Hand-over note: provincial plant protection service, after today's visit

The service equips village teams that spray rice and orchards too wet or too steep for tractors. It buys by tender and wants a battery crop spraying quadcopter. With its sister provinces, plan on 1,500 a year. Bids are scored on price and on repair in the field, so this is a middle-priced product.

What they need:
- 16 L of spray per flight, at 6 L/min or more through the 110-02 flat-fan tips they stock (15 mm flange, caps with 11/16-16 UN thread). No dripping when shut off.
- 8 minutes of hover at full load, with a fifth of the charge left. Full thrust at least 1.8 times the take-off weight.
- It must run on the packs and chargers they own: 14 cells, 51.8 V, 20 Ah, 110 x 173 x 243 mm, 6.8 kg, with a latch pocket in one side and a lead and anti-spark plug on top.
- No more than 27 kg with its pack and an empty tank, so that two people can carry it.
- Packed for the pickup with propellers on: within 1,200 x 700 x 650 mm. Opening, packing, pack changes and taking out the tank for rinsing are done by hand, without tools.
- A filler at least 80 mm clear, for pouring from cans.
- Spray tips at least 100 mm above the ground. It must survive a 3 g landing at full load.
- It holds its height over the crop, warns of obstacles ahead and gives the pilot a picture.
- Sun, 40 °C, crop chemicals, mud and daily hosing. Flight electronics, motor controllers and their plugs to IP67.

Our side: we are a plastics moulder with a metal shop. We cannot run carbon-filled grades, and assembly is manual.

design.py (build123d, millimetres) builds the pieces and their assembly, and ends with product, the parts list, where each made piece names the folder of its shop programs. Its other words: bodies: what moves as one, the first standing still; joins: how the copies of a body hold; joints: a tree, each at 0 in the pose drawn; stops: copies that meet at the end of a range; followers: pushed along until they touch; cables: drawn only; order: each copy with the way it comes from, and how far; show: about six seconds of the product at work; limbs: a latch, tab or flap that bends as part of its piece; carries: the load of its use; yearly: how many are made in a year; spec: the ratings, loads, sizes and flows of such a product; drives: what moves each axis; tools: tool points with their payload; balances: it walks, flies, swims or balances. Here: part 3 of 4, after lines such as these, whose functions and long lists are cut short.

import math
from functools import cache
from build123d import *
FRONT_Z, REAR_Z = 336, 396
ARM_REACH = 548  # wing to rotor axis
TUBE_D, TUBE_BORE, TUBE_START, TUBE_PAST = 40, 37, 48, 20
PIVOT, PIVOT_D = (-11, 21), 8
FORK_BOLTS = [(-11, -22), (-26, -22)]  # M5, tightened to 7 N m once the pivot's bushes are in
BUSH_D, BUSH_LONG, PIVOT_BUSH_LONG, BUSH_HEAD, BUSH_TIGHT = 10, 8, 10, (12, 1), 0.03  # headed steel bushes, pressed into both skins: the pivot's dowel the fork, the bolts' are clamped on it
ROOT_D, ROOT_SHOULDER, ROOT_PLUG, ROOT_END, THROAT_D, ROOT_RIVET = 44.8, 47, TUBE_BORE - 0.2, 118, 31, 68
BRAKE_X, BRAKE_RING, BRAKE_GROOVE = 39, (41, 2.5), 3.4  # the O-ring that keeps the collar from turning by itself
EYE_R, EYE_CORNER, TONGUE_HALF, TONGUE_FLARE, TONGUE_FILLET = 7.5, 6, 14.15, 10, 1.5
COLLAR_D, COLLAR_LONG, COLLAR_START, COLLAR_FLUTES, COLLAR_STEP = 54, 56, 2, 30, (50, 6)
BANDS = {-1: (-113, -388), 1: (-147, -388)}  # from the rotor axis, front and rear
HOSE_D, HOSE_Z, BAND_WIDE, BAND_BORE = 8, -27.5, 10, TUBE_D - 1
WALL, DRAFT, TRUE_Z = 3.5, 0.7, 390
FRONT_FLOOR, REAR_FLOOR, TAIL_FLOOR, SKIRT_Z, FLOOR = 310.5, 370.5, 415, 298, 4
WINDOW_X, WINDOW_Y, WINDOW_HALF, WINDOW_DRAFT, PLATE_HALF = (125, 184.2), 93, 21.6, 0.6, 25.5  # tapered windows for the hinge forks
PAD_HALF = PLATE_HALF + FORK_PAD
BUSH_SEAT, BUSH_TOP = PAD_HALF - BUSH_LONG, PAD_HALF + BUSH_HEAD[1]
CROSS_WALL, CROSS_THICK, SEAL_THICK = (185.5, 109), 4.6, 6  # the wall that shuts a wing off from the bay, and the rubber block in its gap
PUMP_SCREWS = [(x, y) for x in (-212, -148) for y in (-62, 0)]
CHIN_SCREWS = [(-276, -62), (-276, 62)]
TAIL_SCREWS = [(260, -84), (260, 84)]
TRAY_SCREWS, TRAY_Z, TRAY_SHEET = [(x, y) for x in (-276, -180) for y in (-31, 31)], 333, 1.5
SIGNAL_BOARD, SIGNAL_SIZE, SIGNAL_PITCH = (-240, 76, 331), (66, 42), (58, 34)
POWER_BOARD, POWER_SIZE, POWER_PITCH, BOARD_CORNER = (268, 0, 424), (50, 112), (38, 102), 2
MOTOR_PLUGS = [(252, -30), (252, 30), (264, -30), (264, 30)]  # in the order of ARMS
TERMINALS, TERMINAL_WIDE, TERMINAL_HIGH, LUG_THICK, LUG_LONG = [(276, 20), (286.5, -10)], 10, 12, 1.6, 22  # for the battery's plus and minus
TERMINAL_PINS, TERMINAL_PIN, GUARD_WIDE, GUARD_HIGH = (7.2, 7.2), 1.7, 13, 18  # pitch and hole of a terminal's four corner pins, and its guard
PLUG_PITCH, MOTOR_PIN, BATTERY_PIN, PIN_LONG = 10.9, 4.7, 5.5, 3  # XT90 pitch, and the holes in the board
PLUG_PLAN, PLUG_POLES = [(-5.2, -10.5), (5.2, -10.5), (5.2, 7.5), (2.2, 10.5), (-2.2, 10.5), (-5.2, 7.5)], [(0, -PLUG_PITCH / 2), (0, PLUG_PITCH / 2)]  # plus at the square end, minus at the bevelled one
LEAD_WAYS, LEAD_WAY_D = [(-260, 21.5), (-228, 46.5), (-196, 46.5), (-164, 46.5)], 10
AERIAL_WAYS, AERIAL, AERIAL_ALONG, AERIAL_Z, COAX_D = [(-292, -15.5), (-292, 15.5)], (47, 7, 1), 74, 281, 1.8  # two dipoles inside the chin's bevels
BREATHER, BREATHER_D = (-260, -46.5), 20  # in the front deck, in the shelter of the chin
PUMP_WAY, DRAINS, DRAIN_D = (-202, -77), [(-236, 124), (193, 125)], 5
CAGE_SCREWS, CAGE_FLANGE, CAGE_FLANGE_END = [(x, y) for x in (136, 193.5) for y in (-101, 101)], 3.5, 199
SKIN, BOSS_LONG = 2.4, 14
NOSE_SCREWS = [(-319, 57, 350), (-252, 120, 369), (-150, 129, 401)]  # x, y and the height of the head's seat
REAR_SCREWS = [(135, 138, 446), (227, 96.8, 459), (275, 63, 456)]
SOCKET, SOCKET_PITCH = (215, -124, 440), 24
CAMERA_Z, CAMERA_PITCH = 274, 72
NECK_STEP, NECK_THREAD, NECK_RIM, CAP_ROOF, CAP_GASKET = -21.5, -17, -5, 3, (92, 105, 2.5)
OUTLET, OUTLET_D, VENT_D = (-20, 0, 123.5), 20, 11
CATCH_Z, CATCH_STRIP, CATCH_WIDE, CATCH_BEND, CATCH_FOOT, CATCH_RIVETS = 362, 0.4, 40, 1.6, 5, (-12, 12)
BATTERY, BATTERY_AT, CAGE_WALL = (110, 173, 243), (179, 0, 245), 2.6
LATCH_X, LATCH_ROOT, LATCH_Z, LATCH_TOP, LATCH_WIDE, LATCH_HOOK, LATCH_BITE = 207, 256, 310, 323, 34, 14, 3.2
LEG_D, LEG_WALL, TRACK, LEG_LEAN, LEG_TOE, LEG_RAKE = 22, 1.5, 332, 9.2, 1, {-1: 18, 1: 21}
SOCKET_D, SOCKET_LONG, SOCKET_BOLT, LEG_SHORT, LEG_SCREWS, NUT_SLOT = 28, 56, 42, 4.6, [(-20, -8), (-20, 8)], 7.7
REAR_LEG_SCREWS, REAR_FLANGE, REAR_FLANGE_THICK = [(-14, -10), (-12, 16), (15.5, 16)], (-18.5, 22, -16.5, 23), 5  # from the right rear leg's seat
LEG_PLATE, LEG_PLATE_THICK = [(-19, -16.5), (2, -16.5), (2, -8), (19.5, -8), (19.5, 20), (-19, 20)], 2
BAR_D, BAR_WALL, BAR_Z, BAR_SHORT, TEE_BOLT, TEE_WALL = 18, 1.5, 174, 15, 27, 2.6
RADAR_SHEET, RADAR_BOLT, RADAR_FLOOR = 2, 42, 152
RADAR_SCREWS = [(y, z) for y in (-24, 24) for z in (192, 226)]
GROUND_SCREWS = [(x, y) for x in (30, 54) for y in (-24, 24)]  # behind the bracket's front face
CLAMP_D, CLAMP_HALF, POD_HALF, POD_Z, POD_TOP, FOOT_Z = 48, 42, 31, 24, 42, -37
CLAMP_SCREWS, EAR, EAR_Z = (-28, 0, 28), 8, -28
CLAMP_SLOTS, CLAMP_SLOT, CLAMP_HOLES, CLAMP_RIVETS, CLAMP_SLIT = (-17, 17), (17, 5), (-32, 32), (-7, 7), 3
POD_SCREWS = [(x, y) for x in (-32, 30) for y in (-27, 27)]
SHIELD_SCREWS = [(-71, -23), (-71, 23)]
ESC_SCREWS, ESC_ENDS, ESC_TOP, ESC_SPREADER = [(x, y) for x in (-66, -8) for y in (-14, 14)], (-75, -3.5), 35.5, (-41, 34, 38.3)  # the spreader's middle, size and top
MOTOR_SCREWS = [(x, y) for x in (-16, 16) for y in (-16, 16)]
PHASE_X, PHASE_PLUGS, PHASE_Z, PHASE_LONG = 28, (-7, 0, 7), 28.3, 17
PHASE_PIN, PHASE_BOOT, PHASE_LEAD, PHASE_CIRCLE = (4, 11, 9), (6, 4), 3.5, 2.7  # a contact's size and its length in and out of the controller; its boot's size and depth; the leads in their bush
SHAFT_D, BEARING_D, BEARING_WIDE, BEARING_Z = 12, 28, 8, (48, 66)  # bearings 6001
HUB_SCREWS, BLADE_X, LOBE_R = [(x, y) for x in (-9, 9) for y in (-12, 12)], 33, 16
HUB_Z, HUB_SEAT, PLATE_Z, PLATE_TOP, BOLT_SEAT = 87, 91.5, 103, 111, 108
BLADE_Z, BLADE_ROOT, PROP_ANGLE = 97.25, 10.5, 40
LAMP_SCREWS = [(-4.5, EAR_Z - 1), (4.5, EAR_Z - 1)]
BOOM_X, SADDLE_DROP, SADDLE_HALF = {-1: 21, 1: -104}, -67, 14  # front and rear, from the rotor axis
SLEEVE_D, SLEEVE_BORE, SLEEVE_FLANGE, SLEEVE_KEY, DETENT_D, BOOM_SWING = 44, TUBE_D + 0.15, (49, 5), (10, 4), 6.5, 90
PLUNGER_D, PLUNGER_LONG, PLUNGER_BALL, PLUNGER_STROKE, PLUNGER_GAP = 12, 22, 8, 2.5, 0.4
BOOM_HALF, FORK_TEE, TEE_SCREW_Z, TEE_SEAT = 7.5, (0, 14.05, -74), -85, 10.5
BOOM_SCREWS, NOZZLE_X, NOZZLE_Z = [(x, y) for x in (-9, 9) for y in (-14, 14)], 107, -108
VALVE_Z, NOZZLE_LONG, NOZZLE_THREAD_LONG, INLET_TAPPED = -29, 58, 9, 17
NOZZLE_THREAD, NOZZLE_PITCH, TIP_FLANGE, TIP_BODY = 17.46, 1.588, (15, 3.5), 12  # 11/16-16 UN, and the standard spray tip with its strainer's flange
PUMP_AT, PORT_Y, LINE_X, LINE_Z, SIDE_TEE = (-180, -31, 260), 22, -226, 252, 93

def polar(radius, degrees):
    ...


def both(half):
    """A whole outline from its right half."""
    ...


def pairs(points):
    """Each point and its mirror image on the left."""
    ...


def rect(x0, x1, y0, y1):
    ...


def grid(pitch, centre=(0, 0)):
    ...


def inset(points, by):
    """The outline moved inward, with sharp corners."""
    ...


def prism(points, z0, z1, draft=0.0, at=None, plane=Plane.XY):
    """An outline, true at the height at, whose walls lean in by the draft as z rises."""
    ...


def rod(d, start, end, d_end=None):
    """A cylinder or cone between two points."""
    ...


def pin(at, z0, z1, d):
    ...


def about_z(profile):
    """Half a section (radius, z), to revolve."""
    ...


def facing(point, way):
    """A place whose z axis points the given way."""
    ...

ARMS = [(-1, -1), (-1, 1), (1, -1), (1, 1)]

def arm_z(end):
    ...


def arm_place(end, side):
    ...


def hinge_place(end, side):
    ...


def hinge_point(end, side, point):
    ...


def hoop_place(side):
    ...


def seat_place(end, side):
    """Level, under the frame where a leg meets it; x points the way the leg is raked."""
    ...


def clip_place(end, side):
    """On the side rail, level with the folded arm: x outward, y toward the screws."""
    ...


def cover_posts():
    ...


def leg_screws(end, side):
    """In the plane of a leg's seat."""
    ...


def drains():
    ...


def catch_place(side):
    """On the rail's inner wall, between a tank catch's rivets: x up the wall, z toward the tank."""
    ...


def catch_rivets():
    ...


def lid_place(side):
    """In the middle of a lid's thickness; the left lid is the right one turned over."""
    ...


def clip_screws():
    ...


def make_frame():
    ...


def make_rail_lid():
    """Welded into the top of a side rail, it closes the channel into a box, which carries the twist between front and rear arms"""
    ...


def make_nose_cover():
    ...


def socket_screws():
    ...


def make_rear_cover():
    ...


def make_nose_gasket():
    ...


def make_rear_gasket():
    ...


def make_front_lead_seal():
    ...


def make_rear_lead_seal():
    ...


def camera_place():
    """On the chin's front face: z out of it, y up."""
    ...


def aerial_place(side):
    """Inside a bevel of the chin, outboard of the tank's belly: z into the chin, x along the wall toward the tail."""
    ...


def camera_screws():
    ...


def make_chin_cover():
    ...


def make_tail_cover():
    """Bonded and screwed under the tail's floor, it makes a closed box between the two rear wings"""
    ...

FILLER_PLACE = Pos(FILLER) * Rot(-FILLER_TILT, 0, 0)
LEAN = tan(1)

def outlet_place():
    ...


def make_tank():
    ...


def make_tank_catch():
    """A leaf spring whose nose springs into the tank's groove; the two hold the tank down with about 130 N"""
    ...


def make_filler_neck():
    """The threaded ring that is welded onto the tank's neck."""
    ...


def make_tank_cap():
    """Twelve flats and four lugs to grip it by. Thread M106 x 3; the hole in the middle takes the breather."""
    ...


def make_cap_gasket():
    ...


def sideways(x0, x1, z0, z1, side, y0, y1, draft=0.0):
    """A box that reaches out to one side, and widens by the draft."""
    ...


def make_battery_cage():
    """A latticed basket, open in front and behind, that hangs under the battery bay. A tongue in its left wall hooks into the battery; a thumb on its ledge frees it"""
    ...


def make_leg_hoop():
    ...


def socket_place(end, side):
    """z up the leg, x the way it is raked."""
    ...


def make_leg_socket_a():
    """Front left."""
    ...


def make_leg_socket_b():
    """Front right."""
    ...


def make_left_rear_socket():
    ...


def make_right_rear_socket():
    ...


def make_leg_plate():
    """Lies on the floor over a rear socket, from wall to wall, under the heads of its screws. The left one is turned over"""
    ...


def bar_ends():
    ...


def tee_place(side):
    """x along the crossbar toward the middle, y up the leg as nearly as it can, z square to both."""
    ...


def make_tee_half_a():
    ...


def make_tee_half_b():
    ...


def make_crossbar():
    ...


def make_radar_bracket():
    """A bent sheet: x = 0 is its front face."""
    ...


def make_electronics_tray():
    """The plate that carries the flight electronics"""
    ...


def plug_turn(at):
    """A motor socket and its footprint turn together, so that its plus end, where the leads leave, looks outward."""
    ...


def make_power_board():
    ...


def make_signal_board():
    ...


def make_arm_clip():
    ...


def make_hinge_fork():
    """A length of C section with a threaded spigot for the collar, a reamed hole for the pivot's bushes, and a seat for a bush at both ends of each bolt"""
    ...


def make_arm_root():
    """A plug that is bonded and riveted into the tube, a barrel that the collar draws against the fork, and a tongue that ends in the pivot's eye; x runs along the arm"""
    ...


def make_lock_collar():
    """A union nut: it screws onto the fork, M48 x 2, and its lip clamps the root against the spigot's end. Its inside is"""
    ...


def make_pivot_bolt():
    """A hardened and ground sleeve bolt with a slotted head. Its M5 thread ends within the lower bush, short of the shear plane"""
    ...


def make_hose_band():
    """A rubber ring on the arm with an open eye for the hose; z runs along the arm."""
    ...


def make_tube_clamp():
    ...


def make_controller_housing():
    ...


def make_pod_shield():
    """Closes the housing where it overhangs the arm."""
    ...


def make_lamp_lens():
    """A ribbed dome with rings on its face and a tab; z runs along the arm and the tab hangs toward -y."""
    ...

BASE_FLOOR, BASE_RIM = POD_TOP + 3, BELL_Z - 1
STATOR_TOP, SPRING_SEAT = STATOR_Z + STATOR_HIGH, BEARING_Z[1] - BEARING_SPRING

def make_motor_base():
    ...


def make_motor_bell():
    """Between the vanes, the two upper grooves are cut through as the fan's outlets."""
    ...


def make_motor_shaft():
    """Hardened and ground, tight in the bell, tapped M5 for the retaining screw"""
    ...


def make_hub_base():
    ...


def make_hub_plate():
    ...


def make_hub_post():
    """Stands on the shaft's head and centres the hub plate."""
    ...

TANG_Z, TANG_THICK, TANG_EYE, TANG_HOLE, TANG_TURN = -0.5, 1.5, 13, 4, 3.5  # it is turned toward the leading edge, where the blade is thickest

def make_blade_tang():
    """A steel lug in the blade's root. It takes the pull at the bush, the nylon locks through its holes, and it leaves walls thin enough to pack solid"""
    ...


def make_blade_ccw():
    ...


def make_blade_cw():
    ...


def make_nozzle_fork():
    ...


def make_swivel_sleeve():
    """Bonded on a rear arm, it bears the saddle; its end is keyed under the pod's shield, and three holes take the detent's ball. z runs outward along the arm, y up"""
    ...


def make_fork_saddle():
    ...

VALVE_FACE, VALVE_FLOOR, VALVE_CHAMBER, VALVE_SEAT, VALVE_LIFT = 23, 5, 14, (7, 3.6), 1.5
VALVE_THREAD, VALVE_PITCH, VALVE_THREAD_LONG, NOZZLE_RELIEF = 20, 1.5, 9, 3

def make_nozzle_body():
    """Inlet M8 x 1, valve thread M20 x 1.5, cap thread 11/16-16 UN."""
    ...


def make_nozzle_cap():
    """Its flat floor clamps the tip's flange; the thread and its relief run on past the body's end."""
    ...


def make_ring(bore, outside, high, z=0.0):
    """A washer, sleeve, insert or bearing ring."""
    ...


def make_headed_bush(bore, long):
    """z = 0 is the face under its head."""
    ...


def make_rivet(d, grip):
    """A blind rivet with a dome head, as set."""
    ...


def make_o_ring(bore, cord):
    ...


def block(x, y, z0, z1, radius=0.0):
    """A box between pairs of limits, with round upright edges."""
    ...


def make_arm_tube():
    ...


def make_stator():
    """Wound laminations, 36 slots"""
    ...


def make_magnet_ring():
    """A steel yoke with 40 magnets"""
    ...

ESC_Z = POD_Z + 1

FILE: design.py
def make_speed_controller():
    """A potted board with three bullet sockets sunk in its end; its heat spreader presses a gap pad against the housing's roof"""
    x, size, top = ESC_SPREADER
    with BuildPart() as esc:
        add(block(ESC_ENDS, (-19, 19), ESC_Z, ESC_TOP, 2))
        add(block((x - size / 2, x + size / 2), (-size / 2, size / 2), ESC_TOP, top, 2))
        add([pin(p, ESC_Z, ESC_TOP, 3.4) for p in ESC_SCREWS] + [pin(p, ESC_Z, ESC_TOP - 3, 6.4) for p in ESC_SCREWS], mode=Mode.SUBTRACT)
        for d, deep in ((PHASE_PIN[0] - 0.04, PHASE_PIN[1] + 1), (PHASE_BOOT[0] - 0.4, PHASE_BOOT[1])):
            add([rod(d, (ESC_ENDS[1] - deep, y, PHASE_Z), (ESC_ENDS[1], y, PHASE_Z)) for y in PHASE_PLUGS], mode=Mode.SUBTRACT)
    return esc.part


def make_phase_plug():
    """A bullet on a motor's lead; z = 0 is the controller's end"""
    d, inside, outside = PHASE_PIN
    with BuildPart() as plug:
        revolve(about_z([(0, -inside), (d / 2 - 0.5, -inside), (d / 2, 1 - inside), (d / 2, outside), (0, outside)]), Axis.Z)
    return plug.part


def make_phase_boot():
    """It grips the lead and is squeezed by a fifth in the controller's potting, so that no live metal lies open in the housing, which drains through the clamp"""
    (d, deep), pin_r, lead_r = PHASE_BOOT, PHASE_PIN[0] / 2, PHASE_LEAD / 2
    with BuildPart() as boot:
        revolve(about_z([(pin_r, -deep), (d / 2 - 0.4, -deep), (d / 2, 0.6 - deep), (d / 2, PHASE_LONG - 5), (lead_r + 0.6, PHASE_LONG), (lead_r, PHASE_LONG), (lead_r, PHASE_PIN[2]), (pin_r, PHASE_PIN[2])]), Axis.Z)
    return boot.part


def phase_ways():
    return [polar(PHASE_CIRCLE, turn) for turn in (-120, 0, 120)]


def make_lead_bush():
    """Seals each of the three phase leads where it leaves the motor; its head stands above the base's floor"""
    r, floor = 5.85, BASE_FLOOR - POD_TOP + 3
    with BuildPart() as bush:
        revolve(about_z([(0, 0), (r - 0.6, 0), (r, 0.8), (r, floor), (r + 0.9, floor), (r + 0.4, floor + 2), (0, floor + 2)]), Axis.Z)
        add([pin(p, 0, floor + 2, PHASE_LEAD) for p in phase_ways()], mode=Mode.SUBTRACT)
    return bush.part


def make_lamp_module():
    with BuildPart() as lamp:
        add(pin((0, 0), 2.4, 4, 35.9))
        with PolarLocations(9, 6):
            add(block((-2.5, 2.5), (-2.5, 2.5), 4, 6))
    return lamp.part


DIAPHRAGM_D, DIAPHRAGM_THICK, DIAPHRAGM_SQUEEZED, VALVE_PLATE = 17.6, 1.2, 1, 2


def make_check_valve():
    """The anti-drip valve's cap, which holds its spring and clamps the diaphragm's rim on the body's face; z = 0 is that face."""
    r, room, skirt = VALVE_THREAD / 2, VALVE_CHAMBER / 2, 0.5 - VALVE_THREAD_LONG
    rim, roof = DIAPHRAGM_D / 2 + 0.4, DIAPHRAGM_SQUEEZED + VALVE_PLATE + VALVE_LIFT
    inside = [(0, roof), (room, roof), (room, DIAPHRAGM_SQUEEZED), (rim, DIAPHRAGM_SQUEEZED), (rim, 0), (r, 0), (r, skirt)]
    with BuildPart() as valve:
        revolve(about_z([*inside, (14, skirt), (14, 5), (10, 7), (10, 11), (7, 11), (7, 9), (0, 9)]), Axis.Z)
        with PolarLocations(14, 8):
            add(pin((0, 0), skirt, 4, 4))
    return valve.part


def make_valve_diaphragm():
    """The middle of the diaphragm, pressed onto the seat."""
    with BuildPart() as diaphragm:
        add(pin((0, 0), DIAPHRAGM_SQUEEZED - DIAPHRAGM_THICK, DIAPHRAGM_SQUEEZED, VALVE_CHAMBER - 0.1))
    return diaphragm.part


def make_diaphragm_rim():
    """The diaphragm's rim, which seals the cap to the body"""
    return make_ring(VALVE_CHAMBER, DIAPHRAGM_D, DIAPHRAGM_THICK, (DIAPHRAGM_SQUEEZED - DIAPHRAGM_THICK) / 2)


def make_valve_plate():
    """The plate through which the valve's spring bears on the diaphragm"""
    return make_ring(2, VALVE_CHAMBER - 1, VALVE_PLATE, DIAPHRAGM_SQUEEZED)


def make_spray_tip():
    """A standard flat-fan tip with its gasket and cup strainer; the fan is set by its two flats. z = 0 is the body's end."""
    (flange, thick), r = TIP_FLANGE, TIP_BODY / 2
    with BuildPart() as tip:
        revolve(about_z([(0.5, -13), (r - 2, -13), (r, -11), (r, -thick), (flange / 2, -thick), (flange / 2, 0), (5, 0), (5, 12), (4, 12), (4, -6), (0.5, -10)]), Axis.Z)
        add([prism(rect(*sorted((k * 4, k * 8)), -8, 8), -14, -8) for k in (-1, 1)], mode=Mode.SUBTRACT)
    return tip.part


COLLET_GRIP = 0.09


def tube_port(start, way, tube, long):
    """One leg of a push-in fitting: its body, and its bore with the seat for the tube."""
    at = lambda s: Vector(start) + Vector(way) * s
    body = rod(tube + 2.5, at(0), at(long - 12)) + rod(tube + 5, at(long - 12), at(long - 3)) + rod(tube + 2, at(long - 3), at(long - 1.5)) + rod(tube + 5, at(long - 1.5), at(long))
    return body, rod(tube - 2, at(0), at(long - 10)) + rod(tube - COLLET_GRIP, at(long - 10), at(long))


def fitting(ports, stem=None):
    """A push-in fitting from its ports (direction, tube, length) and a plain or threaded stem (direction, outside, shoulder, length)."""
    legs = [tube_port((0, 0, 0), *port) for port in ports]
    size = max(tube for _, tube, _ in ports)
    with BuildPart() as part:
        add(block(*[(-size / 2 - 1.5, size / 2 + 1.5)] * 2, -size / 2 - 1.5, size / 2 + 1.5, 1.5))
        add([body for body, _ in legs])
        if stem:
            way, d, shoulder, long = stem
            add(rod(d + 3.4, Vector(way) * (size / 2 + 1), Vector(way) * shoulder) + rod(d, Vector(way) * (size / 2), Vector(way) * long))
        add([bore for _, bore in legs], mode=Mode.SUBTRACT)
        if stem:
            add(rod(min(d - 3, size - 2.8), Vector(way) * -1, Vector(way) * long), mode=Mode.SUBTRACT)
    return part.part


INLET_RISE, INLET_LONG = 8, 36


def make_nozzle_elbow():
    return fitting([((-1, 0, 0), 6, 16)], ((0, 0, -1), 8, INLET_RISE, INLET_LONG))


def make_fork_tee():
    y, z = TEE_SEAT - FORK_TEE[1], TEE_SCREW_Z - FORK_TEE[2]
    with BuildPart() as tee:
        add(fitting([((-1, 0, 0), 6, 17), ((1, 0, 0), 6, 17), ((0, 0, 1), HOSE_D, 20)]))
        add(block((-3.5, 3.5), (y, y + 3), z - 4, -4.5))
        add(rod(3.2, (0, y, z), (0, y + 3, z)), mode=Mode.SUBTRACT)
    return tee.part


def make_line_tee():
    return fitting([((-1, 0, 0), HOSE_D, 19), ((1, 0, 0), HOSE_D, 19), ((0, 1, 0), HOSE_D, 19)])


def make_line_elbow():
    return fitting([((1, 0, 0), HOSE_D, 19), ((0, -1, 0), HOSE_D, 19)])


def make_pump_tee():
    return fitting([((0, -1, 0), HOSE_D, 19), ((0, 1, 0), HOSE_D, 19)], ((1, 0, 0), 10, 8, 22))


def make_outlet_elbow():
    return fitting([((-1, 0, 0), 12, 24)], ((0, 0, 1), 12, 18, 28))


LEVEL_SOCKET, LEVEL_PLUG_LONG = (24, 17.5), 22  # the socket's mouth from the outlet's axis and below the tank


def level_place():
    """The mouth of the level switch's socket; z points out of it, toward the nose."""
    out = Vector(-1, 0, -2 * LEAN).normalized()
    return facing((outlet_place() * Pos(0, 0, LEVEL_SOCKET[1])).position + out * LEVEL_SOCKET[0], out)


def make_tank_outlet():
    """A weld-in sump with its strainer, level switch with socket, and ribbed nut; z points out of the tank."""
    socket = outlet_place().inverse() * level_place()
    with BuildPart() as outlet:
        revolve(about_z([(0, -28), (8, -28), (OUTLET_D / 2 - 0.05, -4), (OUTLET_D / 2 - 0.05, 0), (19, 0), (19, 10), (20, 10), (20, 25), (10, 27), (10, 36), (6, 36), (6, 24), (5, 24), (5, -26), (0, -26)]), Axis.Z)
        with PolarLocations(20, 8):
            add(pin((0, 0), 10, 24, 4))
        add(socket * pin((0, 0), -9, 0, 12.4))
        add([rod(4, (-12, 0, z), (12, 0, z)) for z in (-6, -14, -22)] + [socket * pin((0, 0), -10, 1, 8)], mode=Mode.SUBTRACT)
    return outlet.part


def make_level_plug():
    """On the level switch's lead. It pulls out by hand, so that the tank can be lifted out; z = 0 is the socket's mouth"""
    with BuildPart() as plug:
        revolve(about_z([(0, -9), (3.5, -9), (4, -8.5), (4, 0), (6, 0), (6, 16), (3, LEVEL_PLUG_LONG), (0, LEVEL_PLUG_LONG)]), Axis.Z)
    return plug.part


PUMP_FOOT = SKIRT_Z - 4


def make_pump_body():
    """A brushless diaphragm pump: motor, crankcase, screwed-on head, pressure switch and foot."""
    x, y, z = PUMP_AT
    with BuildPart() as pump:
        add([rod(54, (x, y - 54, z), (x, y + 20, z)), block((x - 26, x + 26), (y + 20, y + 70), z - 22, z + 27, 6), block((x - 15, x + 15), (y + 70, y + 86), z - 14, z + 14, 3)])
        add([block((x - 24, x + 24), (y + 23, y + 67), z - 30, z - 22, 6), pin((x, y + 38), z - 34, z - 30, 24), *(pin(p, z - 32, z - 30, 6) for p in grid((38, 34), (x, y + 45)))])
        add([block((x - 39, x + 39), (y - 38, y + 38), PUMP_FOOT - 3, PUMP_FOOT, 5), block((x - 12, x + 12), (y - 30, y + 36), z + 20, PUMP_FOOT - 3)])
        add(rod(17, (LINE_X + 8, PORT_Y, LINE_Z), (x + 38, PORT_Y, LINE_Z)))
        add([rod(10, (LINE_X, PORT_Y, LINE_Z), (x - 20, PORT_Y, LINE_Z)), rod(12, (x + 22, PORT_Y, LINE_Z), (x + 40, PORT_Y, LINE_Z)), rod(7, (x - 21, PORT_Y, LINE_Z), (x + 23, PORT_Y, LINE_Z))], mode=Mode.SUBTRACT)
        add([rod(30.6, (x, y - 44, z), (x, y + 4, z)), rod(8.1, (x, y - 55, z), (x, y + 24, z)), rod(20, (x, y + 24, z), (x, y + 38, z)), *(pin(p, PUMP_FOOT - 4, PUMP_FOOT, 4.6) for p in PUMP_SCREWS)], mode=Mode.SUBTRACT)
    return pump.part


def make_pump_rotor():
    """Its motor's rotor with the eccentric that works the diaphragm"""
    x, y, z = PUMP_AT
    with BuildPart() as rotor:
        add([rod(30, (x, y - 43.8, z), (x, y + 3.8, z)), rod(8, (x, y - 53.5, z), (x, y + 26, z)), rod(14, (x + 2, y + 26, z), (x + 2, y + 36, z))])
    return rotor.part


METER_AT = (PUMP_AT[0] + 57, PORT_Y, LINE_Z)


def make_flow_meter():
    """Plugs into the pump's inlet and takes the feed hose from below"""
    body, bore = tube_port((0, 0, 0), (0, 0, -1), 12, 36)
    with BuildPart() as meter:
        add([rod(32, (0, -11, 0), (0, 11, 0)), rod(17, (0, 0, 0), (-19, 0, 0)), rod(12, (0, 0, 0), (-33, 0, 0)), body])
        add([bore, rod(9, (4, 0, 0), (-33, 0, 0))], mode=Mode.SUBTRACT)
    return meter.part


def battery_case():
    (long, wide, high), (x, _, z) = BATTERY, BATTERY_AT
    plan = both([(x - long / 2, wide / 2 - 7), (x - long / 2 + 7, wide / 2), (x + long / 2 - 7, wide / 2), (x + long / 2, wide / 2 - 7)])
    with BuildPart() as battery:
        add([prism(plan, z, z + high - 8), prism(plan, z + high - 8, z + high - 4, 35)])
        add([block((x - 12, x + 12), (-wide / 2 + 14, wide / 2 - 4), z + high - 5, z + high), block((x - 50, x + 50), (58, wide / 2 - 8), z + high - 5, z + high - 1, 4), block((x - 50, x + 50), (-wide / 2 + 8, -44), z + high - 5, z + high - 1, 4)])
        add([block((x + k * 54 - 7, x + k * 54 + 7), (-2, 14), z + high - 16, z + high, 4) for k in (-1, 1)], mode=Mode.SUBTRACT)
        add([block((x + 53.5, x + 56), (k * 36 - 28, k * 36 + 28), z + 20, z + 110) for k in (-1, 1)], mode=Mode.SUBTRACT)
        # corner bumpers, seams, the recess round the lead, and the pocket for the latch
        add([prism(plan, z + high - 9, z + high - 2) & block(sorted((x + i * 43, x + i * 60)), sorted((j * 72, j * 90)), z + high - 9, z + high - 2, 3) for i in (-1, 1) for j in (-1, 1)])
        add([block(sorted((x + i * 12.5, x + i * 60)), (y - 0.5, y + 0.5), z + high - 4.8, z + high) for i in (-1, 1) for y in (-42, 56)], mode=Mode.SUBTRACT)
        add(prism(plan, z + high - 23, z + high - 22) - prism(inset(plan, 0.6), z + high - 23, z + high - 22), mode=Mode.SUBTRACT)
        add(prism([(x - 36, -wide / 2), (x + 36, -wide / 2), (x + 28, -66), (x - 28, -66)], z + high - 14, z + high), mode=Mode.SUBTRACT)
        add(sideways(LATCH_X - LATCH_HOOK / 2 - 2, LATCH_X + LATCH_HOOK / 2 + 2, LATCH_Z - 0.3, LATCH_TOP, -1, wide / 2 - LATCH_BITE - 1, wide / 2), mode=Mode.SUBTRACT)
    return battery.part


SOCKET_TOP, LOOP_HIGH = SOCKET[2] + 18, 65


def battery_lead():
    """The pack's own looped lead with its anti-spark plug."""
    x, top = BATTERY_AT[0], BATTERY_AT[2] + BATTERY[2]
    px, py = SOCKET[0], SOCKET[1] + 4
    arch = Plane(origin=(x, -100, top), x_dir=(px - x, py + 100, 0), z_dir=(py + 100, x - px, 0))
    span = math.hypot(px - x, py + 100)
    with BuildPart() as lead:
        with BuildLine(arch) as loop:
            FilletPolyline((0, 0), (4, LOOP_HIGH), (span - 4, LOOP_HIGH), (span, 0), radius=15)
        with BuildSketch(Plane(origin=loop.wire() @ 0, z_dir=loop.wire() % 0)):
            Circle(7.5)
        sweep(path=loop.wire())
        add([block((x - 17, x + 17), (-110, -65), top - 17, top + 4), block((px - 15, px + 15), (py - 9, py + 9), SOCKET_TOP, top + 2, 3)])
        add([pin((px + k * 6, py), SOCKET_TOP - 10, SOCKET_TOP, 7) for k in (-1, 1)])
    return lead.part


def make_battery():
    with BuildPart() as battery:
        add([battery_case(), battery_lead()])
    return battery.part


def make_battery_socket():
    x, y, z = SOCKET
    with BuildPart() as socket:
        add([block((x - 17, x + 17), (y - 8, y + 15), z, SOCKET_TOP, 3), block((x - 5, x + 5), (y - 16, y - 8), z + 3, z + 13), block((x - 17, x + 17), (y - 27, y - 15), z + 0.5, z + 16, 3), block((x - 7, x + 7), (y - 4, y + 12), z - 13, z)])
        add([pin((x + k * 6, y + 4), SOCKET_TOP - 11, SOCKET_TOP, 7.1) for k in (-1, 1)] + [pin(p, z, z + 6.5, 3) for p in socket_screws()], mode=Mode.SUBTRACT)
    return socket.part


def make_camera():
    """The pilot camera between its two lamps; z points forward."""
    with BuildPart() as camera:
        with BuildSketch():
            SlotOverall(98, 35)
        extrude(amount=7)
        fillet(camera.edges().group_by(Axis.Z)[-1], 2)
        add(prism([(-22, -19.5), (22, -19.5), (28, -16), (28, 16), (22, 19.5), (-22, 19.5), (-28, 16), (-28, -16)], 0, 6))
        with BuildSketch(Plane.XY.offset(7)):
            SlotOverall(90, 27)
            SlotOverall(88.4, 25.4, mode=Mode.SUBTRACT)
        extrude(amount=-0.6, mode=Mode.SUBTRACT)
        add(block((-27, 27), (-5, 9), -26, 0, 2))
        for x, d in ((-33, 16), (0, 19), (33, 16)):
            add(pin((x, 0), 7, 9, d + 3))
            add(rod(d - 5, (x, 0, 6), (x, 0, 9), d), mode=Mode.SUBTRACT)
        add([pin((k * CAMERA_PITCH / 2, 0), 0, 4.5, 3) for k in (-1, 1)], mode=Mode.SUBTRACT)
    return camera.part


def make_camera_glass():
    with BuildPart() as glass:
        revolve(about_z([(0, 6), (5.45, 6), (7.1, 8), (5, 9), (0, 9.6)]), Axis.Z)
    return glass.part


def make_front_radar():
    """x = 0 is its back."""
    with BuildPart() as radar:
        add(prism(rect(-31, 31, 172, 234), -20, 0, -3, 0, Plane.YZ))
        add(prism(rect(-34, 34, 184, 230), -7, 0, plane=Plane.YZ))
        add([rod(3, (0, y, z), (-6, y, z)) for y, z in RADAR_SCREWS], mode=Mode.SUBTRACT)
    return radar.part


def make_ground_radar():
    with BuildPart() as radar:
        add(block((-10, 62), (-45, 45), RADAR_FLOOR - 18, RADAR_FLOOR, 6))
        chamfer(radar.edges().group_by(Axis.Z)[0], 2)
        add([pin(p, RADAR_FLOOR - 6, RADAR_FLOOR, 3) for p in GROUND_SCREWS], mode=Mode.SUBTRACT)
    return radar.part


def make_module(long, wide, high, ports=0):
    """A cased electronics module with a row of sockets in each end"""
    with BuildPart() as module:
        add(block((-long / 2, long / 2), (-wide / 2, wide / 2), 0, high, 3))
        add([block((x - 3, x + 3), (y - 3, y + 3), 4, 9) for x in ((k - (ports - 1) / 2) * 9 for k in range(ports)) for y in (-wide / 2, wide / 2)], mode=Mode.SUBTRACT)
    return module.part


RECEIVER, AERIAL_SOCKET, AERIAL_PITCH = (30, 42, 13), (-19, 6.5), 24  # end and height of its two aerial sockets


def make_receiver():
    end, z = AERIAL_SOCKET
    with BuildPart() as receiver:
        add(make_module(*RECEIVER, 2))
        add([rod(4.5, (0, k * AERIAL_PITCH / 2, z), (end, k * AERIAL_PITCH / 2, z)) for k in (-1, 1)])
    return receiver.part


def make_antenna():
    with BuildPart() as antenna:
        revolve(about_z([(0, 0), (24, 0), (24, 10), (20, 15), (0, 16)]), Axis.Z)
    return antenna.part


def make_pad(long, wide, thick):
    with BuildPart() as pad:
        Box(long, wide, thick, align=(Align.CENTER, Align.CENTER, Align.MIN))
    return pad.part


def make_power_plug():
    """A keyed socket with its right-angled plug in place"""
    with BuildPart() as plug:
        add([prism(PLUG_PLAN, 0, 14), *(pin(p, -PIN_LONG, 0, MOTOR_PIN - 0.2) for p in PLUG_POLES)])
        add(block((-5, 5), (-10.5, 10.5), 10, 25, 1.5))
    return plug.part


def make_battery_terminal():
    """A tinned brass block, tapped M5. Its post and four corner pins are soldered through the board, and take the screw's torque"""
    half = TERMINAL_WIDE / 2
    with BuildPart() as terminal:
        add(block((-half, half), (-half, half), 0, TERMINAL_HIGH, 0.5))
        add([pin((0, 0), -PIN_LONG, 0, BATTERY_PIN - 0.2), *(pin(p, -PIN_LONG, 0, TERMINAL_PIN - 0.2) for p in grid(TERMINAL_PINS))])
        add(pin((0, 0), 3, TERMINAL_HIGH, 5), mode=Mode.SUBTRACT)
    return terminal.part


def make_terminal_guard():
    """An insulating wall round a terminal, its lug and its screw; the lug's neck lies in its slot and cannot turn"""
    outer, inner = GUARD_WIDE / 2, TERMINAL_WIDE / 2 - 0.02
    with BuildPart() as guard:
        add(block((-outer, outer), (-outer, outer), 0, GUARD_HIGH, 1))
        add([block((-inner, inner), (-inner, inner), 0, TERMINAL_HIGH, 0.4), block((-5.2, 5.2), (-5.2, 5.2), TERMINAL_HIGH - 0.1, GUARD_HIGH, 0.4), block((-3.6, 3.6), (-outer, 0), TERMINAL_HIGH - 0.1, GUARD_HIGH)], mode=Mode.SUBTRACT)
    return guard.part


def make_lug_sleeve():
    """Shrunk over a lug's barrel and onto its lead; z runs along the lead from the screw"""
    with BuildPart() as sleeve:
        revolve(about_z([(3.78, 10), (4.3, 10), (4.3, LUG_LONG + 0.3), (3.8, LUG_LONG + 1.5), (3.8, LUG_LONG + 6), (3.25, LUG_LONG + 6), (3.25, LUG_LONG), (3.78, LUG_LONG)]), Axis.Z)
    return sleeve.part


def make_cable_lug():
    """Crimped on a battery lead, which leaves toward -y"""
    with BuildPart() as lug:
        add([pin((0, 0), 0, LUG_THICK, 10), block((-3.5, 3.5), (-10, 0), 0, LUG_THICK), rod(7.6, (0, -8, 3.8), (0, -LUG_LONG, 3.8))])
        add(pin((0, 0), 0, LUG_THICK, 5.3), mode=Mode.SUBTRACT)
    return lug.part


def make_vent_plug():
    """A duckbill that lets air in and nothing out. Its bead lies under the cap's roof."""
    r, bill = VENT_D / 2, lambda half: prism([(-half, -18), (half, -18), (half + 6, -4), (half + 6, 3), (-half - 6, 3), (-half - 6, -4)], -8, 8, plane=Plane.XZ)
    with BuildPart() as plug:
        revolve(about_z([(0, -18), (r - 0.6, -18), (r - 0.6, -6.5), (r + 0.8, -CAP_ROOF - 0.8), (r + 0.8, -CAP_ROOF), (r + 0.2, -CAP_ROOF), (r + 0.2, 0), (r + 2, 0), (r + 1.5, 2.5), (0, 2.5)]), Axis.Z)
        add(bill(1) + pin((0, 0), -4, 3, 20), mode=Mode.INTERSECT)
        add(bill(0.15) & pin((0, 0), -18, 3, 8), mode=Mode.SUBTRACT)
    return plug.part


def make_drain_valve():
    """A small duckbill that lets water out of a bay and none in; z = 0 is the floor's underside"""
    r = DRAIN_D / 2
    with BuildPart() as valve:
        revolve(about_z([(0.2, -5), (0.9, -5), (r + 0.7, -0.8), (r + 0.7, 0), (r + 0.2, 0), (r + 0.2, FLOOR), (r + 1.3, FLOOR), (r + 1.3, FLOOR + 0.8), (1.5, FLOOR + 0.8), (1.5, -1)]), Axis.Z)
    return valve.part


def make_breather():
    """Lets the nose bay, and so the barometer, follow the outside air within half a second. Its membrane lies under the bore, above a cap with four ports; z = 0 is the deck's underside"""
    r = BREATHER_D / 2
    with BuildPart() as vent:
        revolve(about_z([(0, -6), (r + 1, -6), (r + 2, -5), (r + 2, 0), (r + 0.5, 0), (r + 0.5, FLOOR), (r + 1, FLOOR), (r - 0.5, FLOOR + 2), (r - 2, FLOOR + 2), (r - 2, -1), (0, -1)]), Axis.Z)
        with PolarLocations(0, 4):
            add(block((0, r + 3), (-3, 3), -4.5, -1.5), mode=Mode.SUBTRACT)
        add(pin((0, 0), -4.5, -1.5, BREATHER_D - 4), mode=Mode.SUBTRACT)
    return vent.part


def make_grommet(lead):
    """For a lead in the front deck"""
    r = LEAD_WAY_D / 2
    with BuildPart() as grommet:
        revolve(about_z([(lead / 2, -2), (r - 0.5, -2), (r + 1.2, -0.6), (r + 1.2, 0), (r + 0.6, 0), (r + 0.6, FLOOR), (r + 2, FLOOR), (r + 2, FLOOR + 1.5), (lead / 2, FLOOR + 1.5)]), Axis.Z)
    return grommet.part


# ---- Where every copy goes: piece name -> (place, body, arm)
PLACES = {}
TAGS = ["front left", "front right", "rear left", "rear right"]
FLIP = Rot(180, 0, 0)
ALONG = Plane(origin=(0, 0, 0), x_dir=(0, 1, 0), z_dir=(1, 0, 0)).location  # z outward along an arm, y up
UP, DOWN = (0, 0, 1), (0, 0, -1)
MODULES = {"Flight controller": (-218, -5), "Power module": (-170, -5), "Receiver": (-265, -9), "Satellite antenna": (-228, -84)}
SOCKETS = dict(zip(ARMS, ("Leg socket A", "Leg socket B", "Left rear socket", "Right rear socket")))
MODULE_Z = TRAY_Z + TRAY_SHEET + 3
LUG_Z = POWER_BOARD[2] + 1.6 + TERMINAL_HIGH
BALL_SEATED = SLEEVE_D / 2 + math.sqrt(PLUNGER_BALL**2 - DETENT_D**2) / 2  # from the arm's axis to the middle of a detent's ball
LINE_TEE_X = -170
BAR_AT = Vector(bar_ends()[0].X, 0, bar_ends()[0].Z)
BRACKET_X = BAR_AT.X - BAR_D / 2 - RADAR_SHEET


def put(name, places, body="frame", arm=None):
    PLACES.setdefault(name, []).extend((place, body, arm) for place in (places if isinstance(places, list) else [places]))


def on_top(points, z):
    """Screws that go down from a face."""
    return [Pos(p[0], p[1], z) for p in points]


def from_below(points, z):
    return [Pos(p[0], p[1], z) * FLIP for p in points]


def pod_place(end, side):
    return arm_place(end, side) * Pos(ARM_REACH, 0, 0)


def rotor_place(end, side):
    return Pos(pod_place(end, side).position) * Rot(0, 0, -end * side * PROP_ANGLE)


def blade_places(end, side):
    return [rotor_place(end, side) * Rot(0, 0, turn) * Pos(BLADE_X, 0, BLADE_Z) for turn in (0, 180)]


def boom_place(end, side):
    """The top of a nozzle fork; its valves and hose lie toward the fold side."""
    return pod_place(end, side) * Pos(BOOM_X[end], 0, FOOT_Z if end < 0 else SADDLE_DROP) * Rot(0, 0, 0 if end == side else 180)


def seal_place(end, side):
    """Across the gap beside a wing's cross wall, against the edge of its top plate."""
    middle = end * (CROSS_WALL[0] - 2.4 + SEAL_THICK / 2)
    return Plane(origin=(middle - side * SEAL_THICK / 2, 0, arm_z(end)), x_dir=(0, side, 0), z_dir=(side, 0, 0)).location

def place_body():
    for name in ("Frame", "Nose cover", "Rear cover", "Nose gasket", "Rear gasket", "Chin cover", "Tail cover", "Battery cage", "Battery socket", "Pump"):
        put(name, Pos())
    put("Cover insert", [Pos(p) for p in cover_posts()])
    put("Sealing washer", [Pos(p) for p in pairs(NOSE_SCREWS + REAR_SCREWS)])
    put("Cover screw", [Pos(x, y, z + 0.5) for x, y, z in pairs(NOSE_SCREWS + REAR_SCREWS)])
    put("Rail lid", [lid_place(side) for side in (-1, 1)])
    put("Tank catch", [catch_place(side) for side in (-1, 1)])
    put("Catch rivet", [place * Pos(0, 0, CATCH_STRIP) for place in catch_rivets()])
    put("Drain valve", [Pos(p) for p in drains()])
    put("Lower cover screw", from_below(CHIN_SCREWS, SKIRT_Z - SKIN) + from_below(TAIL_SCREWS, TAIL_FLOOR - SKIN))
    put("Socket screw", from_below(socket_screws(), SOCKET[2] - SKIN))
    put("Camera", camera_place())
    put("Camera glass", [camera_place() * Pos(x, 0, 0) for x in (-33, 0, 33)])
    put("Camera screw", camera_screws())
    put("Cage screw", from_below(CAGE_SCREWS, REAR_FLOOR - CAGE_FLANGE))
    put("Cage nut", [Pos(x, y, REAR_FLOOR + FLOOR if x > WINDOW_X[1] else REAR_Z - WINDOW_HALF) for x, y in CAGE_SCREWS])
    put("Battery", Pos(), "battery")
    put("Tank", FILLER_PLACE)
    put("Filler neck", FILLER_PLACE)
    put("Tank cap", FILLER_PLACE, "cap")
    put("Cap gasket", FILLER_PLACE * Pos(0, 0, -CAP_ROOF - CAP_GASKET[2]), "cap")
    put("Vent plug", FILLER_PLACE, "cap")
    put("Tank outlet", outlet_place())
    put("Level plug", level_place())
    put("Outlet elbow", Pos((outlet_place() * Pos(0, 0, 54)).position) * Rot(0, -math.degrees(math.atan(2 * LEAN)), 0))
    put("Pump rotor", Pos(), "pump rotor")
    put("Pump damper", on_top(PUMP_SCREWS, PUMP_FOOT))
    put("Pump screw", from_below(PUMP_SCREWS, PUMP_FOOT - 3))
    put("Flow meter", Pos(METER_AT))
    put("Pump tee", Pos(LINE_X, PORT_Y, LINE_Z))
    put("Left cross tube", facing((LINE_X, PORT_Y - 9, LINE_Z), (0, -1, 0)))
    put("Right cross tube", facing((LINE_X, PORT_Y + 9, LINE_Z), (0, 1, 0)))
    for side in (-1, 1):
        turn = Rot(0 if side > 0 else 180, 0, 0)
        put("Line elbow", Pos(LINE_X, side * SIDE_TEE, LINE_Z) * turn)
        put("Side tube", facing((LINE_X + 9, side * SIDE_TEE, LINE_Z), (1, 0, 0)))
        put("Line tee", Pos(LINE_TEE_X, side * SIDE_TEE, LINE_Z) * turn)
    put("Grommet", on_top(LEAD_WAYS, FRONT_FLOOR))
    put("Pump grommet", Pos(*PUMP_WAY, FRONT_FLOOR))
    put("Aerial grommet", on_top(AERIAL_WAYS, FRONT_FLOOR))
    put("Aerial", [aerial_place(side) for side in (-1, 1)])
    put("Breather", Pos(*BREATHER, FRONT_FLOOR))
    for end, side in ARMS:
        put("Front lead seal" if end < 0 else "Rear lead seal", seal_place(end, side))
    put("Electronics tray", Pos(0, 0, TRAY_Z))
    put("Tray screw", on_top(TRAY_SCREWS, TRAY_Z + TRAY_SHEET))
    put("Foam pad", on_top(MODULES.values(), TRAY_Z + TRAY_SHEET))
    for name, at in MODULES.items():
        put(name, Pos(*at, MODULE_Z))
    put("Signal board", Pos(SIGNAL_BOARD))
    put("Power board", Pos(POWER_BOARD))
    put("Board screw", on_top(grid(SIGNAL_PITCH, SIGNAL_BOARD), SIGNAL_BOARD[2] + 1.6) + on_top(grid(POWER_PITCH, POWER_BOARD), POWER_BOARD[2] + 1.6))
    put("Motor plug", [Pos(*at, POWER_BOARD[2] + 1.6) * Rot(0, 0, plug_turn(at)) for at in MOTOR_PLUGS])
    put("Battery terminal", on_top(TERMINALS, POWER_BOARD[2] + 1.6))
    put("Terminal guard", on_top(TERMINALS, POWER_BOARD[2] + 1.6))
    put("Cable lug", on_top(TERMINALS, LUG_Z))
    put("Lug sleeve", [facing((*at, LUG_Z + 3.8), (0, -1, 0)) for at in TERMINALS])
    put("Terminal screw", on_top(TERMINALS, LUG_Z + LUG_THICK))


def place_gear():
    for k, side in enumerate((-1, 1)):
        put("Leg hoop", hoop_place(side), arm=k)
        put("Tee half A", tee_place(side), arm=k)
        put("Tee half B", tee_place(side), arm=k)
        forward = tee_place(side) * Rot(0 if side > 0 else 180, 0, 0)
        for name, x, d in (("Tee leg screw", 0, LEG_D), ("Tee bar screw", TEE_BOLT, BAR_D)):
            put(name, forward * Pos(x, 0, d / 2 + TEE_WALL + 0.2), arm=k)
            put("Tee nut", forward * Pos(x, 0, -d / 2 - TEE_WALL - 0.2) * FLIP, arm=k)
        for end in (-1, 1):
            place = socket_place(end, side)
            put(SOCKETS[end, side], place, arm=k)
            put("Leg bolt", place * facing((0, end * side * 13.86, -SOCKET_BOLT), (0, end * side, 0)), arm=k)
            put("Leg bolt nut", place * facing((0, -end * side * 13.86, -SOCKET_BOLT), (0, -end * side, 0)), arm=k)
        front, rear, screws = seat_place(-1, side), seat_place(1, side), leg_screws(1, side)
        put("Leg screw", [front * p for p in on_top(LEG_SCREWS, FLOOR)], arm=k)
        put("Leg nut", [front * p for p in from_below(LEG_SCREWS, -FLOOR)], arm=k)
        put("Leg plate", rear * Pos(0, 0, FLOOR + LEG_PLATE_THICK / 2) * Rot(0 if side > 0 else 180, 0, 0), arm=k)
        put("Rear leg screw", [rear * p for p in on_top(screws, FLOOR + LEG_PLATE_THICK)], arm=k)
        put("Rear leg nut", [rear * p for p in from_below(screws, -REAR_FLANGE_THICK)], arm=k)
    put("Crossbar", Pos(BAR_AT))
    for name in ("Radar bracket", "Obstacle radar", "Terrain radar"):
        put(name, Pos(BRACKET_X, 0, 0))
    put("Radar screw", [facing((BRACKET_X + RADAR_SHEET, y, z), (1, 0, 0)) for y, z in RADAR_SCREWS] + on_top([(BRACKET_X + x, y) for x, y in GROUND_SCREWS], RADAR_FLOOR + RADAR_SHEET))
    put("Bracket screw", [facing((BRACKET_X, side * RADAR_BOLT, BAR_Z), (-1, 0, 0)) for side in (-1, 1)])
    put("Bracket nut", [facing((BAR_AT.X + BAR_D / 2, side * RADAR_BOLT, BAR_Z), (1, 0, 0)) for side in (-1, 1)])


def place_arm(k):
    end, side = ARMS[k]
    hinge, arm, pod, rotor, boom, z = hinge_place(end, side), arm_place(end, side), pod_place(end, side), rotor_place(end, side), boom_place(end, side), arm_z(end)
    fixed = lambda name, places: put(name, places, "frame", k)
    on_arm = lambda name, places: put(name, places, f"{TAGS[k]} arm", k)
    turning = lambda name, places: put(name, places, f"{TAGS[k]} rotor", k)
    on_boom = lambda name, places: put(name, places, f"{TAGS[k]} {'arm' if end < 0 else 'fork'}", k)
    at = lambda base, places: [base * p for p in places]
    pivot, bolts = [hinge_point(end, side, PIVOT)], [hinge_point(end, side, p) for p in FORK_BOLTS]
    fixed("Hinge fork", hinge)
    fixed("Fork bush", on_top(bolts, z + PAD_HALF) + from_below(bolts, z - PAD_HALF))
    fixed("Pivot bush", on_top(pivot, z + PAD_HALF) + from_below(pivot, z - PAD_HALF))
    fixed("Fork bolt", on_top(bolts, z + BUSH_TOP))
    fixed("Fork nut", from_below(bolts, z - BUSH_TOP))
    fixed("Pivot bolt", on_top(pivot, z + BUSH_TOP))
    fixed("Pivot screw", from_below(pivot, z - BUSH_TOP))
    fixed("Arm clip", clip_place(end, side))
    fixed("Clip screw", at(Pos(), [p * Pos(0, 0, 3.93) for p in clip_screws()[2 * k : 2 * k + 2]]))
    fixed("Clip insert", clip_screws()[2 * k : 2 * k + 2])
    on_arm("Arm root", hinge)
    on_arm("Pivot washer", on_top(pivot, z + TONGUE_HALF) + from_below(pivot, z - TONGUE_HALF))
    on_arm("Arm tube", arm)
    on_arm("Root rivet", [arm * facing((ROOT_RIVET, way * TUBE_D / 2, 0), (0, way, 0)) for way in (-1, 1)])
    on_arm("Collar brake", arm * Pos(BRAKE_X, 0, 0) * ALONG)
    put("Lock collar", arm * Pos(COLLAR_START, 0, 0) * ALONG, f"{TAGS[k]} collar", k)
    on_arm("Hose band", [pod * Plane(origin=(x, 0, 0), x_dir=UP, z_dir=(1, 0, 0)).location for x in BANDS[end][::-1]])
    for name in ("Tube clamp", "Controller housing", "Pod shield", "Speed controller", "Motor base", "Stator"):
        on_arm(name, pod)
    on_arm("Clamp screw", [pod * facing((x, EAR, EAR_Z), (0, 1, 0)) for x in CLAMP_SCREWS])
    on_arm("Pod rivet", pod * facing((CLAMP_RIVETS[0], CLAMP_D / 2, 0), (0, 1, 0)))
    on_arm("Pod screw", at(pod, from_below(POD_SCREWS, POD_Z - 3.5)))
    on_arm("Shield screw", at(pod, from_below(SHIELD_SCREWS, POD_Z - 3.5)))
    on_arm("Controller screw", at(pod, from_below(ESC_SCREWS, ESC_TOP - 3)))
    on_arm("Lead bush", pod * Pos(PHASE_X, 0, POD_TOP - 3))
    on_arm("Gap pad", pod * Pos(ESC_SPREADER[0], 0, ESC_SPREADER[2]))
    for name in ("Phase plug", "Phase boot"):
        on_arm(name, [pod * Pos(ESC_ENDS[1], y, PHASE_Z) * ALONG for y in PHASE_PLUGS])
    on_arm("Bearing spring", pod * Pos(0, 0, SPRING_SEAT))
    on_arm("Motor screw", at(pod, from_below(MOTOR_SCREWS, POD_TOP - 3)))
    on_arm("Bearing outer ring", [pod * Pos(0, 0, w) for w in BEARING_Z])
    lamp = pod * Pos(CLAMP_HALF, 0, 0) * ALONG
    on_arm("Lamp lens", lamp)
    on_arm("Lamp module", lamp)
    on_arm("Lamp screw", at(lamp, on_top(LAMP_SCREWS, 3)))
    for name in ("Motor bell", "Magnet ring", "Motor shaft", "Hub base", "Hub post", "Hub plate"):
        turning(name, rotor)
    turning("Bearing inner ring", [rotor * Pos(0, 0, w) for w in BEARING_Z])
    turning("Bearing spacer", rotor * Pos(0, 0, BEARING_Z[0] + BEARING_WIDE))
    turning("Thrust washer", rotor * Pos(0, 0, BEARING_Z[0]) * FLIP)
    turning("Shaft screw", rotor * Pos(0, 0, BEARING_Z[0] - 1.2) * FLIP)
    turning("Hub screw", at(rotor, on_top(HUB_SCREWS, HUB_Z)))
    blades = blade_places(end, side)
    turning("Blade sleeve", [p * Pos(0, 0, HUB_SEAT - BLADE_Z) for p in blades])
    turning("Blade washer", [p * Pos(0, 0, HUB_SEAT - BLADE_Z) for p in blades])
    turning("Wave washer", [p * Pos(0, 0, PLATE_Z - BLADE_Z) * FLIP for p in blades])
    turning("Blade bolt", [p * Pos(0, 0, BOLT_SEAT - BLADE_Z) for p in blades])
    for n, place in enumerate(blades):
        put("Blade CW" if end == side else "Blade CCW", place, f"{TAGS[k]} blade {n + 1}", k)
        for name in ("Blade tang", "Blade bush"):
            put(name, place * Rot(0, 0, -end * side * TANG_TURN), f"{TAGS[k]} blade {n + 1}", k)
    on_boom("Nozzle fork", boom)
    on_boom("Front fork screw" if end < 0 else "Rear fork screw", at(boom, from_below(BOOM_SCREWS, -3.93)))
    on_boom("Fork tee", boom * Pos(FORK_TEE))
    on_boom("Fork tee screw", boom * facing((0, TEE_SEAT + 3, TEE_SCREW_Z), (0, 1, 0)))
    for n, way in enumerate((-1, 1), 1):
        nozzle = boom * Pos(way * NOZZLE_X, 0, NOZZLE_Z)
        on_boom("Nozzle body", nozzle)
        on_boom("Nozzle elbow", nozzle * Pos(0, 0, 12 + INLET_RISE) * Rot(0, 0, 90 - way * 90))
        valve = nozzle * facing((0, VALVE_FACE, VALVE_Z), (0, 1, 0))
        on_boom("Check valve", valve)
        on_boom("Diaphragm rim", valve)
        for name in ("Valve diaphragm", "Valve plate"):
            put(name, valve, f"{TAGS[k]} valve {n}", k)
        on_boom("Spray tip", nozzle * Pos(0, 0, -NOZZLE_LONG))
        on_boom("Nozzle cap", nozzle * Pos(0, 0, -NOZZLE_LONG))
    if end > 0:
        saddle = pod * Pos(BOOM_X[end], 0, 0) * ALONG
        on_arm("Swivel sleeve", saddle)
        on_boom("Fork saddle", saddle)
        on_boom("Detent plunger", saddle * facing((0, -SLEEVE_D / 2 - PLUNGER_GAP, 0), (0, 1, 0)))
        put("Detent ball", saddle * Pos(0, -BALL_SEATED, 0), f"{TAGS[k]} detent", k)
        on_boom("Rear fork nut", at(boom, on_top(BOOM_SCREWS, 3.93)))


place_body()
place_gear()
for arm_number in range(len(ARMS)):
    place_arm(arm_number)


def each(name, piece):
    return [place * piece for place, _, _ in PLACES[name]]


SCREWS = {
    "Cover screw": "ISO7380 M3x20", "Lower cover screw": "TAPPING 4.2x13", "Socket screw": "ISO7380 M3x8", "Camera screw": "ISO7380 M3x6",
    "Cage screw": "ISO7380 M4x16", "Pump screw": "TAPPING 4.2x19", "Tray screw": "TAPPING 2.9x9.5", "Board screw": "TAPPING 2.9x9.5",
    "Tee leg screw": "ISO7380 M4x35", "Tee bar screw": "ISO7380 M4x30", "Leg bolt": "ISO7380 M4x35", "Leg screw": "ISO4762 M4x16", "Rear leg screw": "ISO4762 M4x20",
    "Radar screw": "ISO7380 M3x6", "Bracket screw": "ISO7380 M4x30", "Fork bolt": "ISO4762 M5x65", "Pivot screw": "ISO7380 M5x6",
    "Clip screw": "ISO7380 M4x10", "Clamp screw": "ISO4762 M4x16", "Pod screw": "ISO4762 M3x10", "Shield screw": "ISO4762 M3x10",
    "Controller screw": "ISO7380 M3x8", "Motor screw": "ISO7380 M4x12", "Lamp screw": "ISO7380 M3x8", "Shaft screw": "ISO7380 M5x10",
    "Hub screw": "ISO4762 M4x10", "Blade bolt": "ISO7380 M6x25", "Front fork screw": "ISO7380 M3x8", "Rear fork screw": "ISO7380 M3x14",
    "Terminal screw": "ISO7380 M5x8", "Fork tee screw": "TAPPING 2.9x9.5",
}
LOCK_NUTS = {"Cage nut": 4, "Tee nut": 4, "Leg bolt nut": 4, "Leg nut": 4, "Rear leg nut": 4, "Bracket nut": 4, "Fork nut": 5, "Rear fork nut": 3}

if __name__ == "__main__":
    assembly = Compound(children=[
        *each("Frame", make_frame()),  # Frame
        *each("Rail lid", make_rail_lid()),  # Rail lid
        *each("Nose cover", make_nose_cover()),  # Nose cover
        *each("Rear cover", make_rear_cover()),  # Rear cover
        *each("Chin cover", make_chin_cover()),  # Chin cover
        *each("Tail cover", make_tail_cover()),  # Tail cover
        *each("Nose gasket", make_nose_gasket()),  # Nose gasket
        *each("Rear gasket", make_rear_gasket()),  # Rear gasket
        *each("Front lead seal", make_front_lead_seal()),  # Front lead seal
        *each("Rear lead seal", make_rear_lead_seal()),  # Rear lead seal
        *each("Tank", make_tank()),  # Tank
        *each("Tank catch", make_tank_catch()),  # Tank catch
        *each("Filler neck", make_filler_neck()),  # Filler neck
        *each("Tank cap", make_tank_cap()),  # Tank cap
        *each("Cap gasket", make_cap_gasket()),  # Cap gasket
        *each("Battery cage", make_battery_cage()),  # Battery cage
        *each("Electronics tray", make_electronics_tray()),  # Electronics tray
        *each("Power board", make_power_board()),  # Power board
        *each("Signal board", make_signal_board()),  # Signal board
        *each("Leg hoop", make_leg_hoop()),  # Leg hoop
        *each("Leg socket A", make_leg_socket_a()),  # Leg socket A
        *each("Leg socket B", make_leg_socket_b()),  # Leg socket B
        *each("Left rear socket", make_left_rear_socket()),  # Left rear socket
        *each("Right rear socket", make_right_rear_socket()),  # Right rear socket
        *each("Leg plate", make_leg_plate()),  # Leg plate
        *each("Tee half A", make_tee_half_a()),  # Tee half A
        *each("Tee half B", make_tee_half_b()),  # Tee half B
        *each("Crossbar", make_crossbar()),  # Crossbar
        *each("Radar bracket", make_radar_bracket()),  # Radar bracket
        *each("Arm clip", make_arm_clip()),  # Arm clip
        *each("Hinge fork", make_hinge_fork()),  # Hinge fork
        *each("Pivot bolt", make_pivot_bolt()),  # Pivot bolt
        *each("Arm root", make_arm_root()),  # Arm root
        *each("Lock collar", make_lock_collar()),  # Lock collar
        *each("Hose band", make_hose_band()),  # Hose band
        *each("Swivel sleeve", make_swivel_sleeve()),  # Swivel sleeve
        *each("Tube clamp", make_tube_clamp()),  # Tube clamp
        *each("Controller housing", make_controller_housing()),  # Controller housing
        *each("Pod shield", make_pod_shield()),  # Pod shield
        *each("Lamp lens", make_lamp_lens()),  # Lamp lens
        *each("Motor base", make_motor_base()),  # Motor base
        *each("Motor bell", make_motor_bell()),  # Motor bell
        *each("Motor shaft", make_motor_shaft()),  # Motor shaft
        *each("Hub base", make_hub_base()),  # Hub base
        *each("Hub plate", make_hub_plate()),  # Hub plate
        *each("Hub post", make_hub_post()),  # Hub post
        *each("Blade CW", make_blade_cw()),  # Blade CW
        *each("Blade CCW", make_blade_ccw()),  # Blade CCW
        *each("Blade tang", make_blade_tang()),  # Blade tang
        *each("Nozzle fork", make_nozzle_fork()),  # Nozzle fork
        *each("Fork saddle", make_fork_saddle()),  # Fork saddle
        *each("Nozzle body", make_nozzle_body()),  # Nozzle body
        *each("Nozzle cap", make_nozzle_cap()),  # Nozzle cap
        *each("Cover insert", make_ring(3, 4, 6, -6)),  # Cover insert
        *each("Clip insert", make_ring(4, 5, 6, -6)),  # Clip insert
        *each("Sealing washer", make_ring(3, 6, 0.5)),  # Sealing washer
        *each("Catch rivet", make_rivet(3.2, WALL + CATCH_STRIP)),  # Catch rivet
        *each("Battery", make_battery()),  # Battery
        *each("Battery socket", make_battery_socket()),  # Battery socket
        *each("Camera", make_camera()),  # Camera
        *each("Camera glass", make_camera_glass()),  # Camera glass
        *each("Vent plug", make_vent_plug()),  # Vent plug
        *each("Tank outlet", make_tank_outlet()),  # Tank outlet
        *each("Outlet elbow", make_outlet_elbow()),  # Outlet elbow
        *each("Level plug", make_level_plug()),  # Level plug
        *each("Pump", make_pump_body()),  # Pump
        *each("Pump rotor", make_pump_rotor()),  # Pump rotor
        *each("Pump damper", make_ring(4.4, 12, SKIRT_Z - PUMP_FOOT)),  # Pump damper
        *each("Flow meter", make_flow_meter()),  # Flow meter
        *each("Pump tee", make_pump_tee()),  # Pump tee
        *each("Left cross tube", make_ring(5.5, HOSE_D, SIDE_TEE + PORT_Y - 18)),  # Left cross tube
        *each("Right cross tube", make_ring(5.5, HOSE_D, SIDE_TEE - PORT_Y - 18)),  # Right cross tube
        *each("Side tube", make_ring(5.5, HOSE_D, LINE_TEE_X - LINE_X - 18)),  # Side tube
        *each("Line elbow", make_line_elbow()),  # Line elbow
        *each("Line tee", make_line_tee()),  # Line tee
        *each("Foam pad", make_pad(26, 34, 3)),  # Foam pad
        *each("Flight controller", make_module(46, 68, 22, 4)),  # Flight controller
        *each("Power module", make_module(36, 52, 14, 3)),  # Power module
        *each("Receiver", make_receiver()),  # Receiver
        *each("Aerial", make_pad(*AERIAL)),  # Aerial
        *each("Satellite antenna", make_antenna()),  # Satellite antenna
        *each("Motor plug", make_power_plug()),  # Motor plug
        *each("Battery terminal", make_battery_terminal()),  # Battery terminal
        *each("Terminal guard", make_terminal_guard()),  # Terminal guard
        *each("Cable lug", make_cable_lug()),  # Cable lug
        *each("Lug sleeve", make_lug_sleeve()),  # Lug sleeve
        *each("Obstacle radar", make_front_radar()),  # Obstacle radar
        *each("Terrain radar", make_ground_radar()),  # Terrain radar
        *each("Fork bush", make_headed_bush(5.3, BUSH_LONG)),  # Fork bush
        *each("Pivot bush", make_headed_bush(PIVOT_D + 0.02, PIVOT_BUSH_LONG)),  # Pivot bush
        *each("Pivot washer", make_ring(8.4, 16, 1.6)),  # Pivot washer
        *each("Arm tube", make_arm_tube()),  # Arm tube
        *each("Root rivet", make_rivet(4, (TUBE_D - THROAT_D) / 2)),  # Root rivet
        *each("Collar brake", make_o_ring(*BRAKE_RING)),  # Collar brake
        *each("Pod rivet", make_rivet(4, (CLAMP_D - TUBE_BORE) / 2 + 0.2)),  # Pod rivet
        *each("Speed controller", make_speed_controller()),  # Speed controller
        *each("Gap pad", make_pad(ESC_SPREADER[1], ESC_SPREADER[1], 1)),  # Gap pad
        *each("Phase plug", make_phase_plug()),  # Phase plug
        *each("Phase boot", make_phase_boot()),  # Phase boot
        *each("Stator", make_stator()),  # Stator
        *each("Magnet ring", make_magnet_ring()),  # Magnet ring
        *each("Bearing outer ring", make_ring(17.2, BEARING_D, BEARING_WIDE)),  # Bearing outer ring
        *each("Bearing inner ring", make_ring(SHAFT_D, 17.1, BEARING_WIDE)),  # Bearing inner ring
        *each("Bearing spacer", make_ring(12.2, 16, BEARING_Z[1] - BEARING_Z[0] - BEARING_WIDE)),  # Bearing spacer
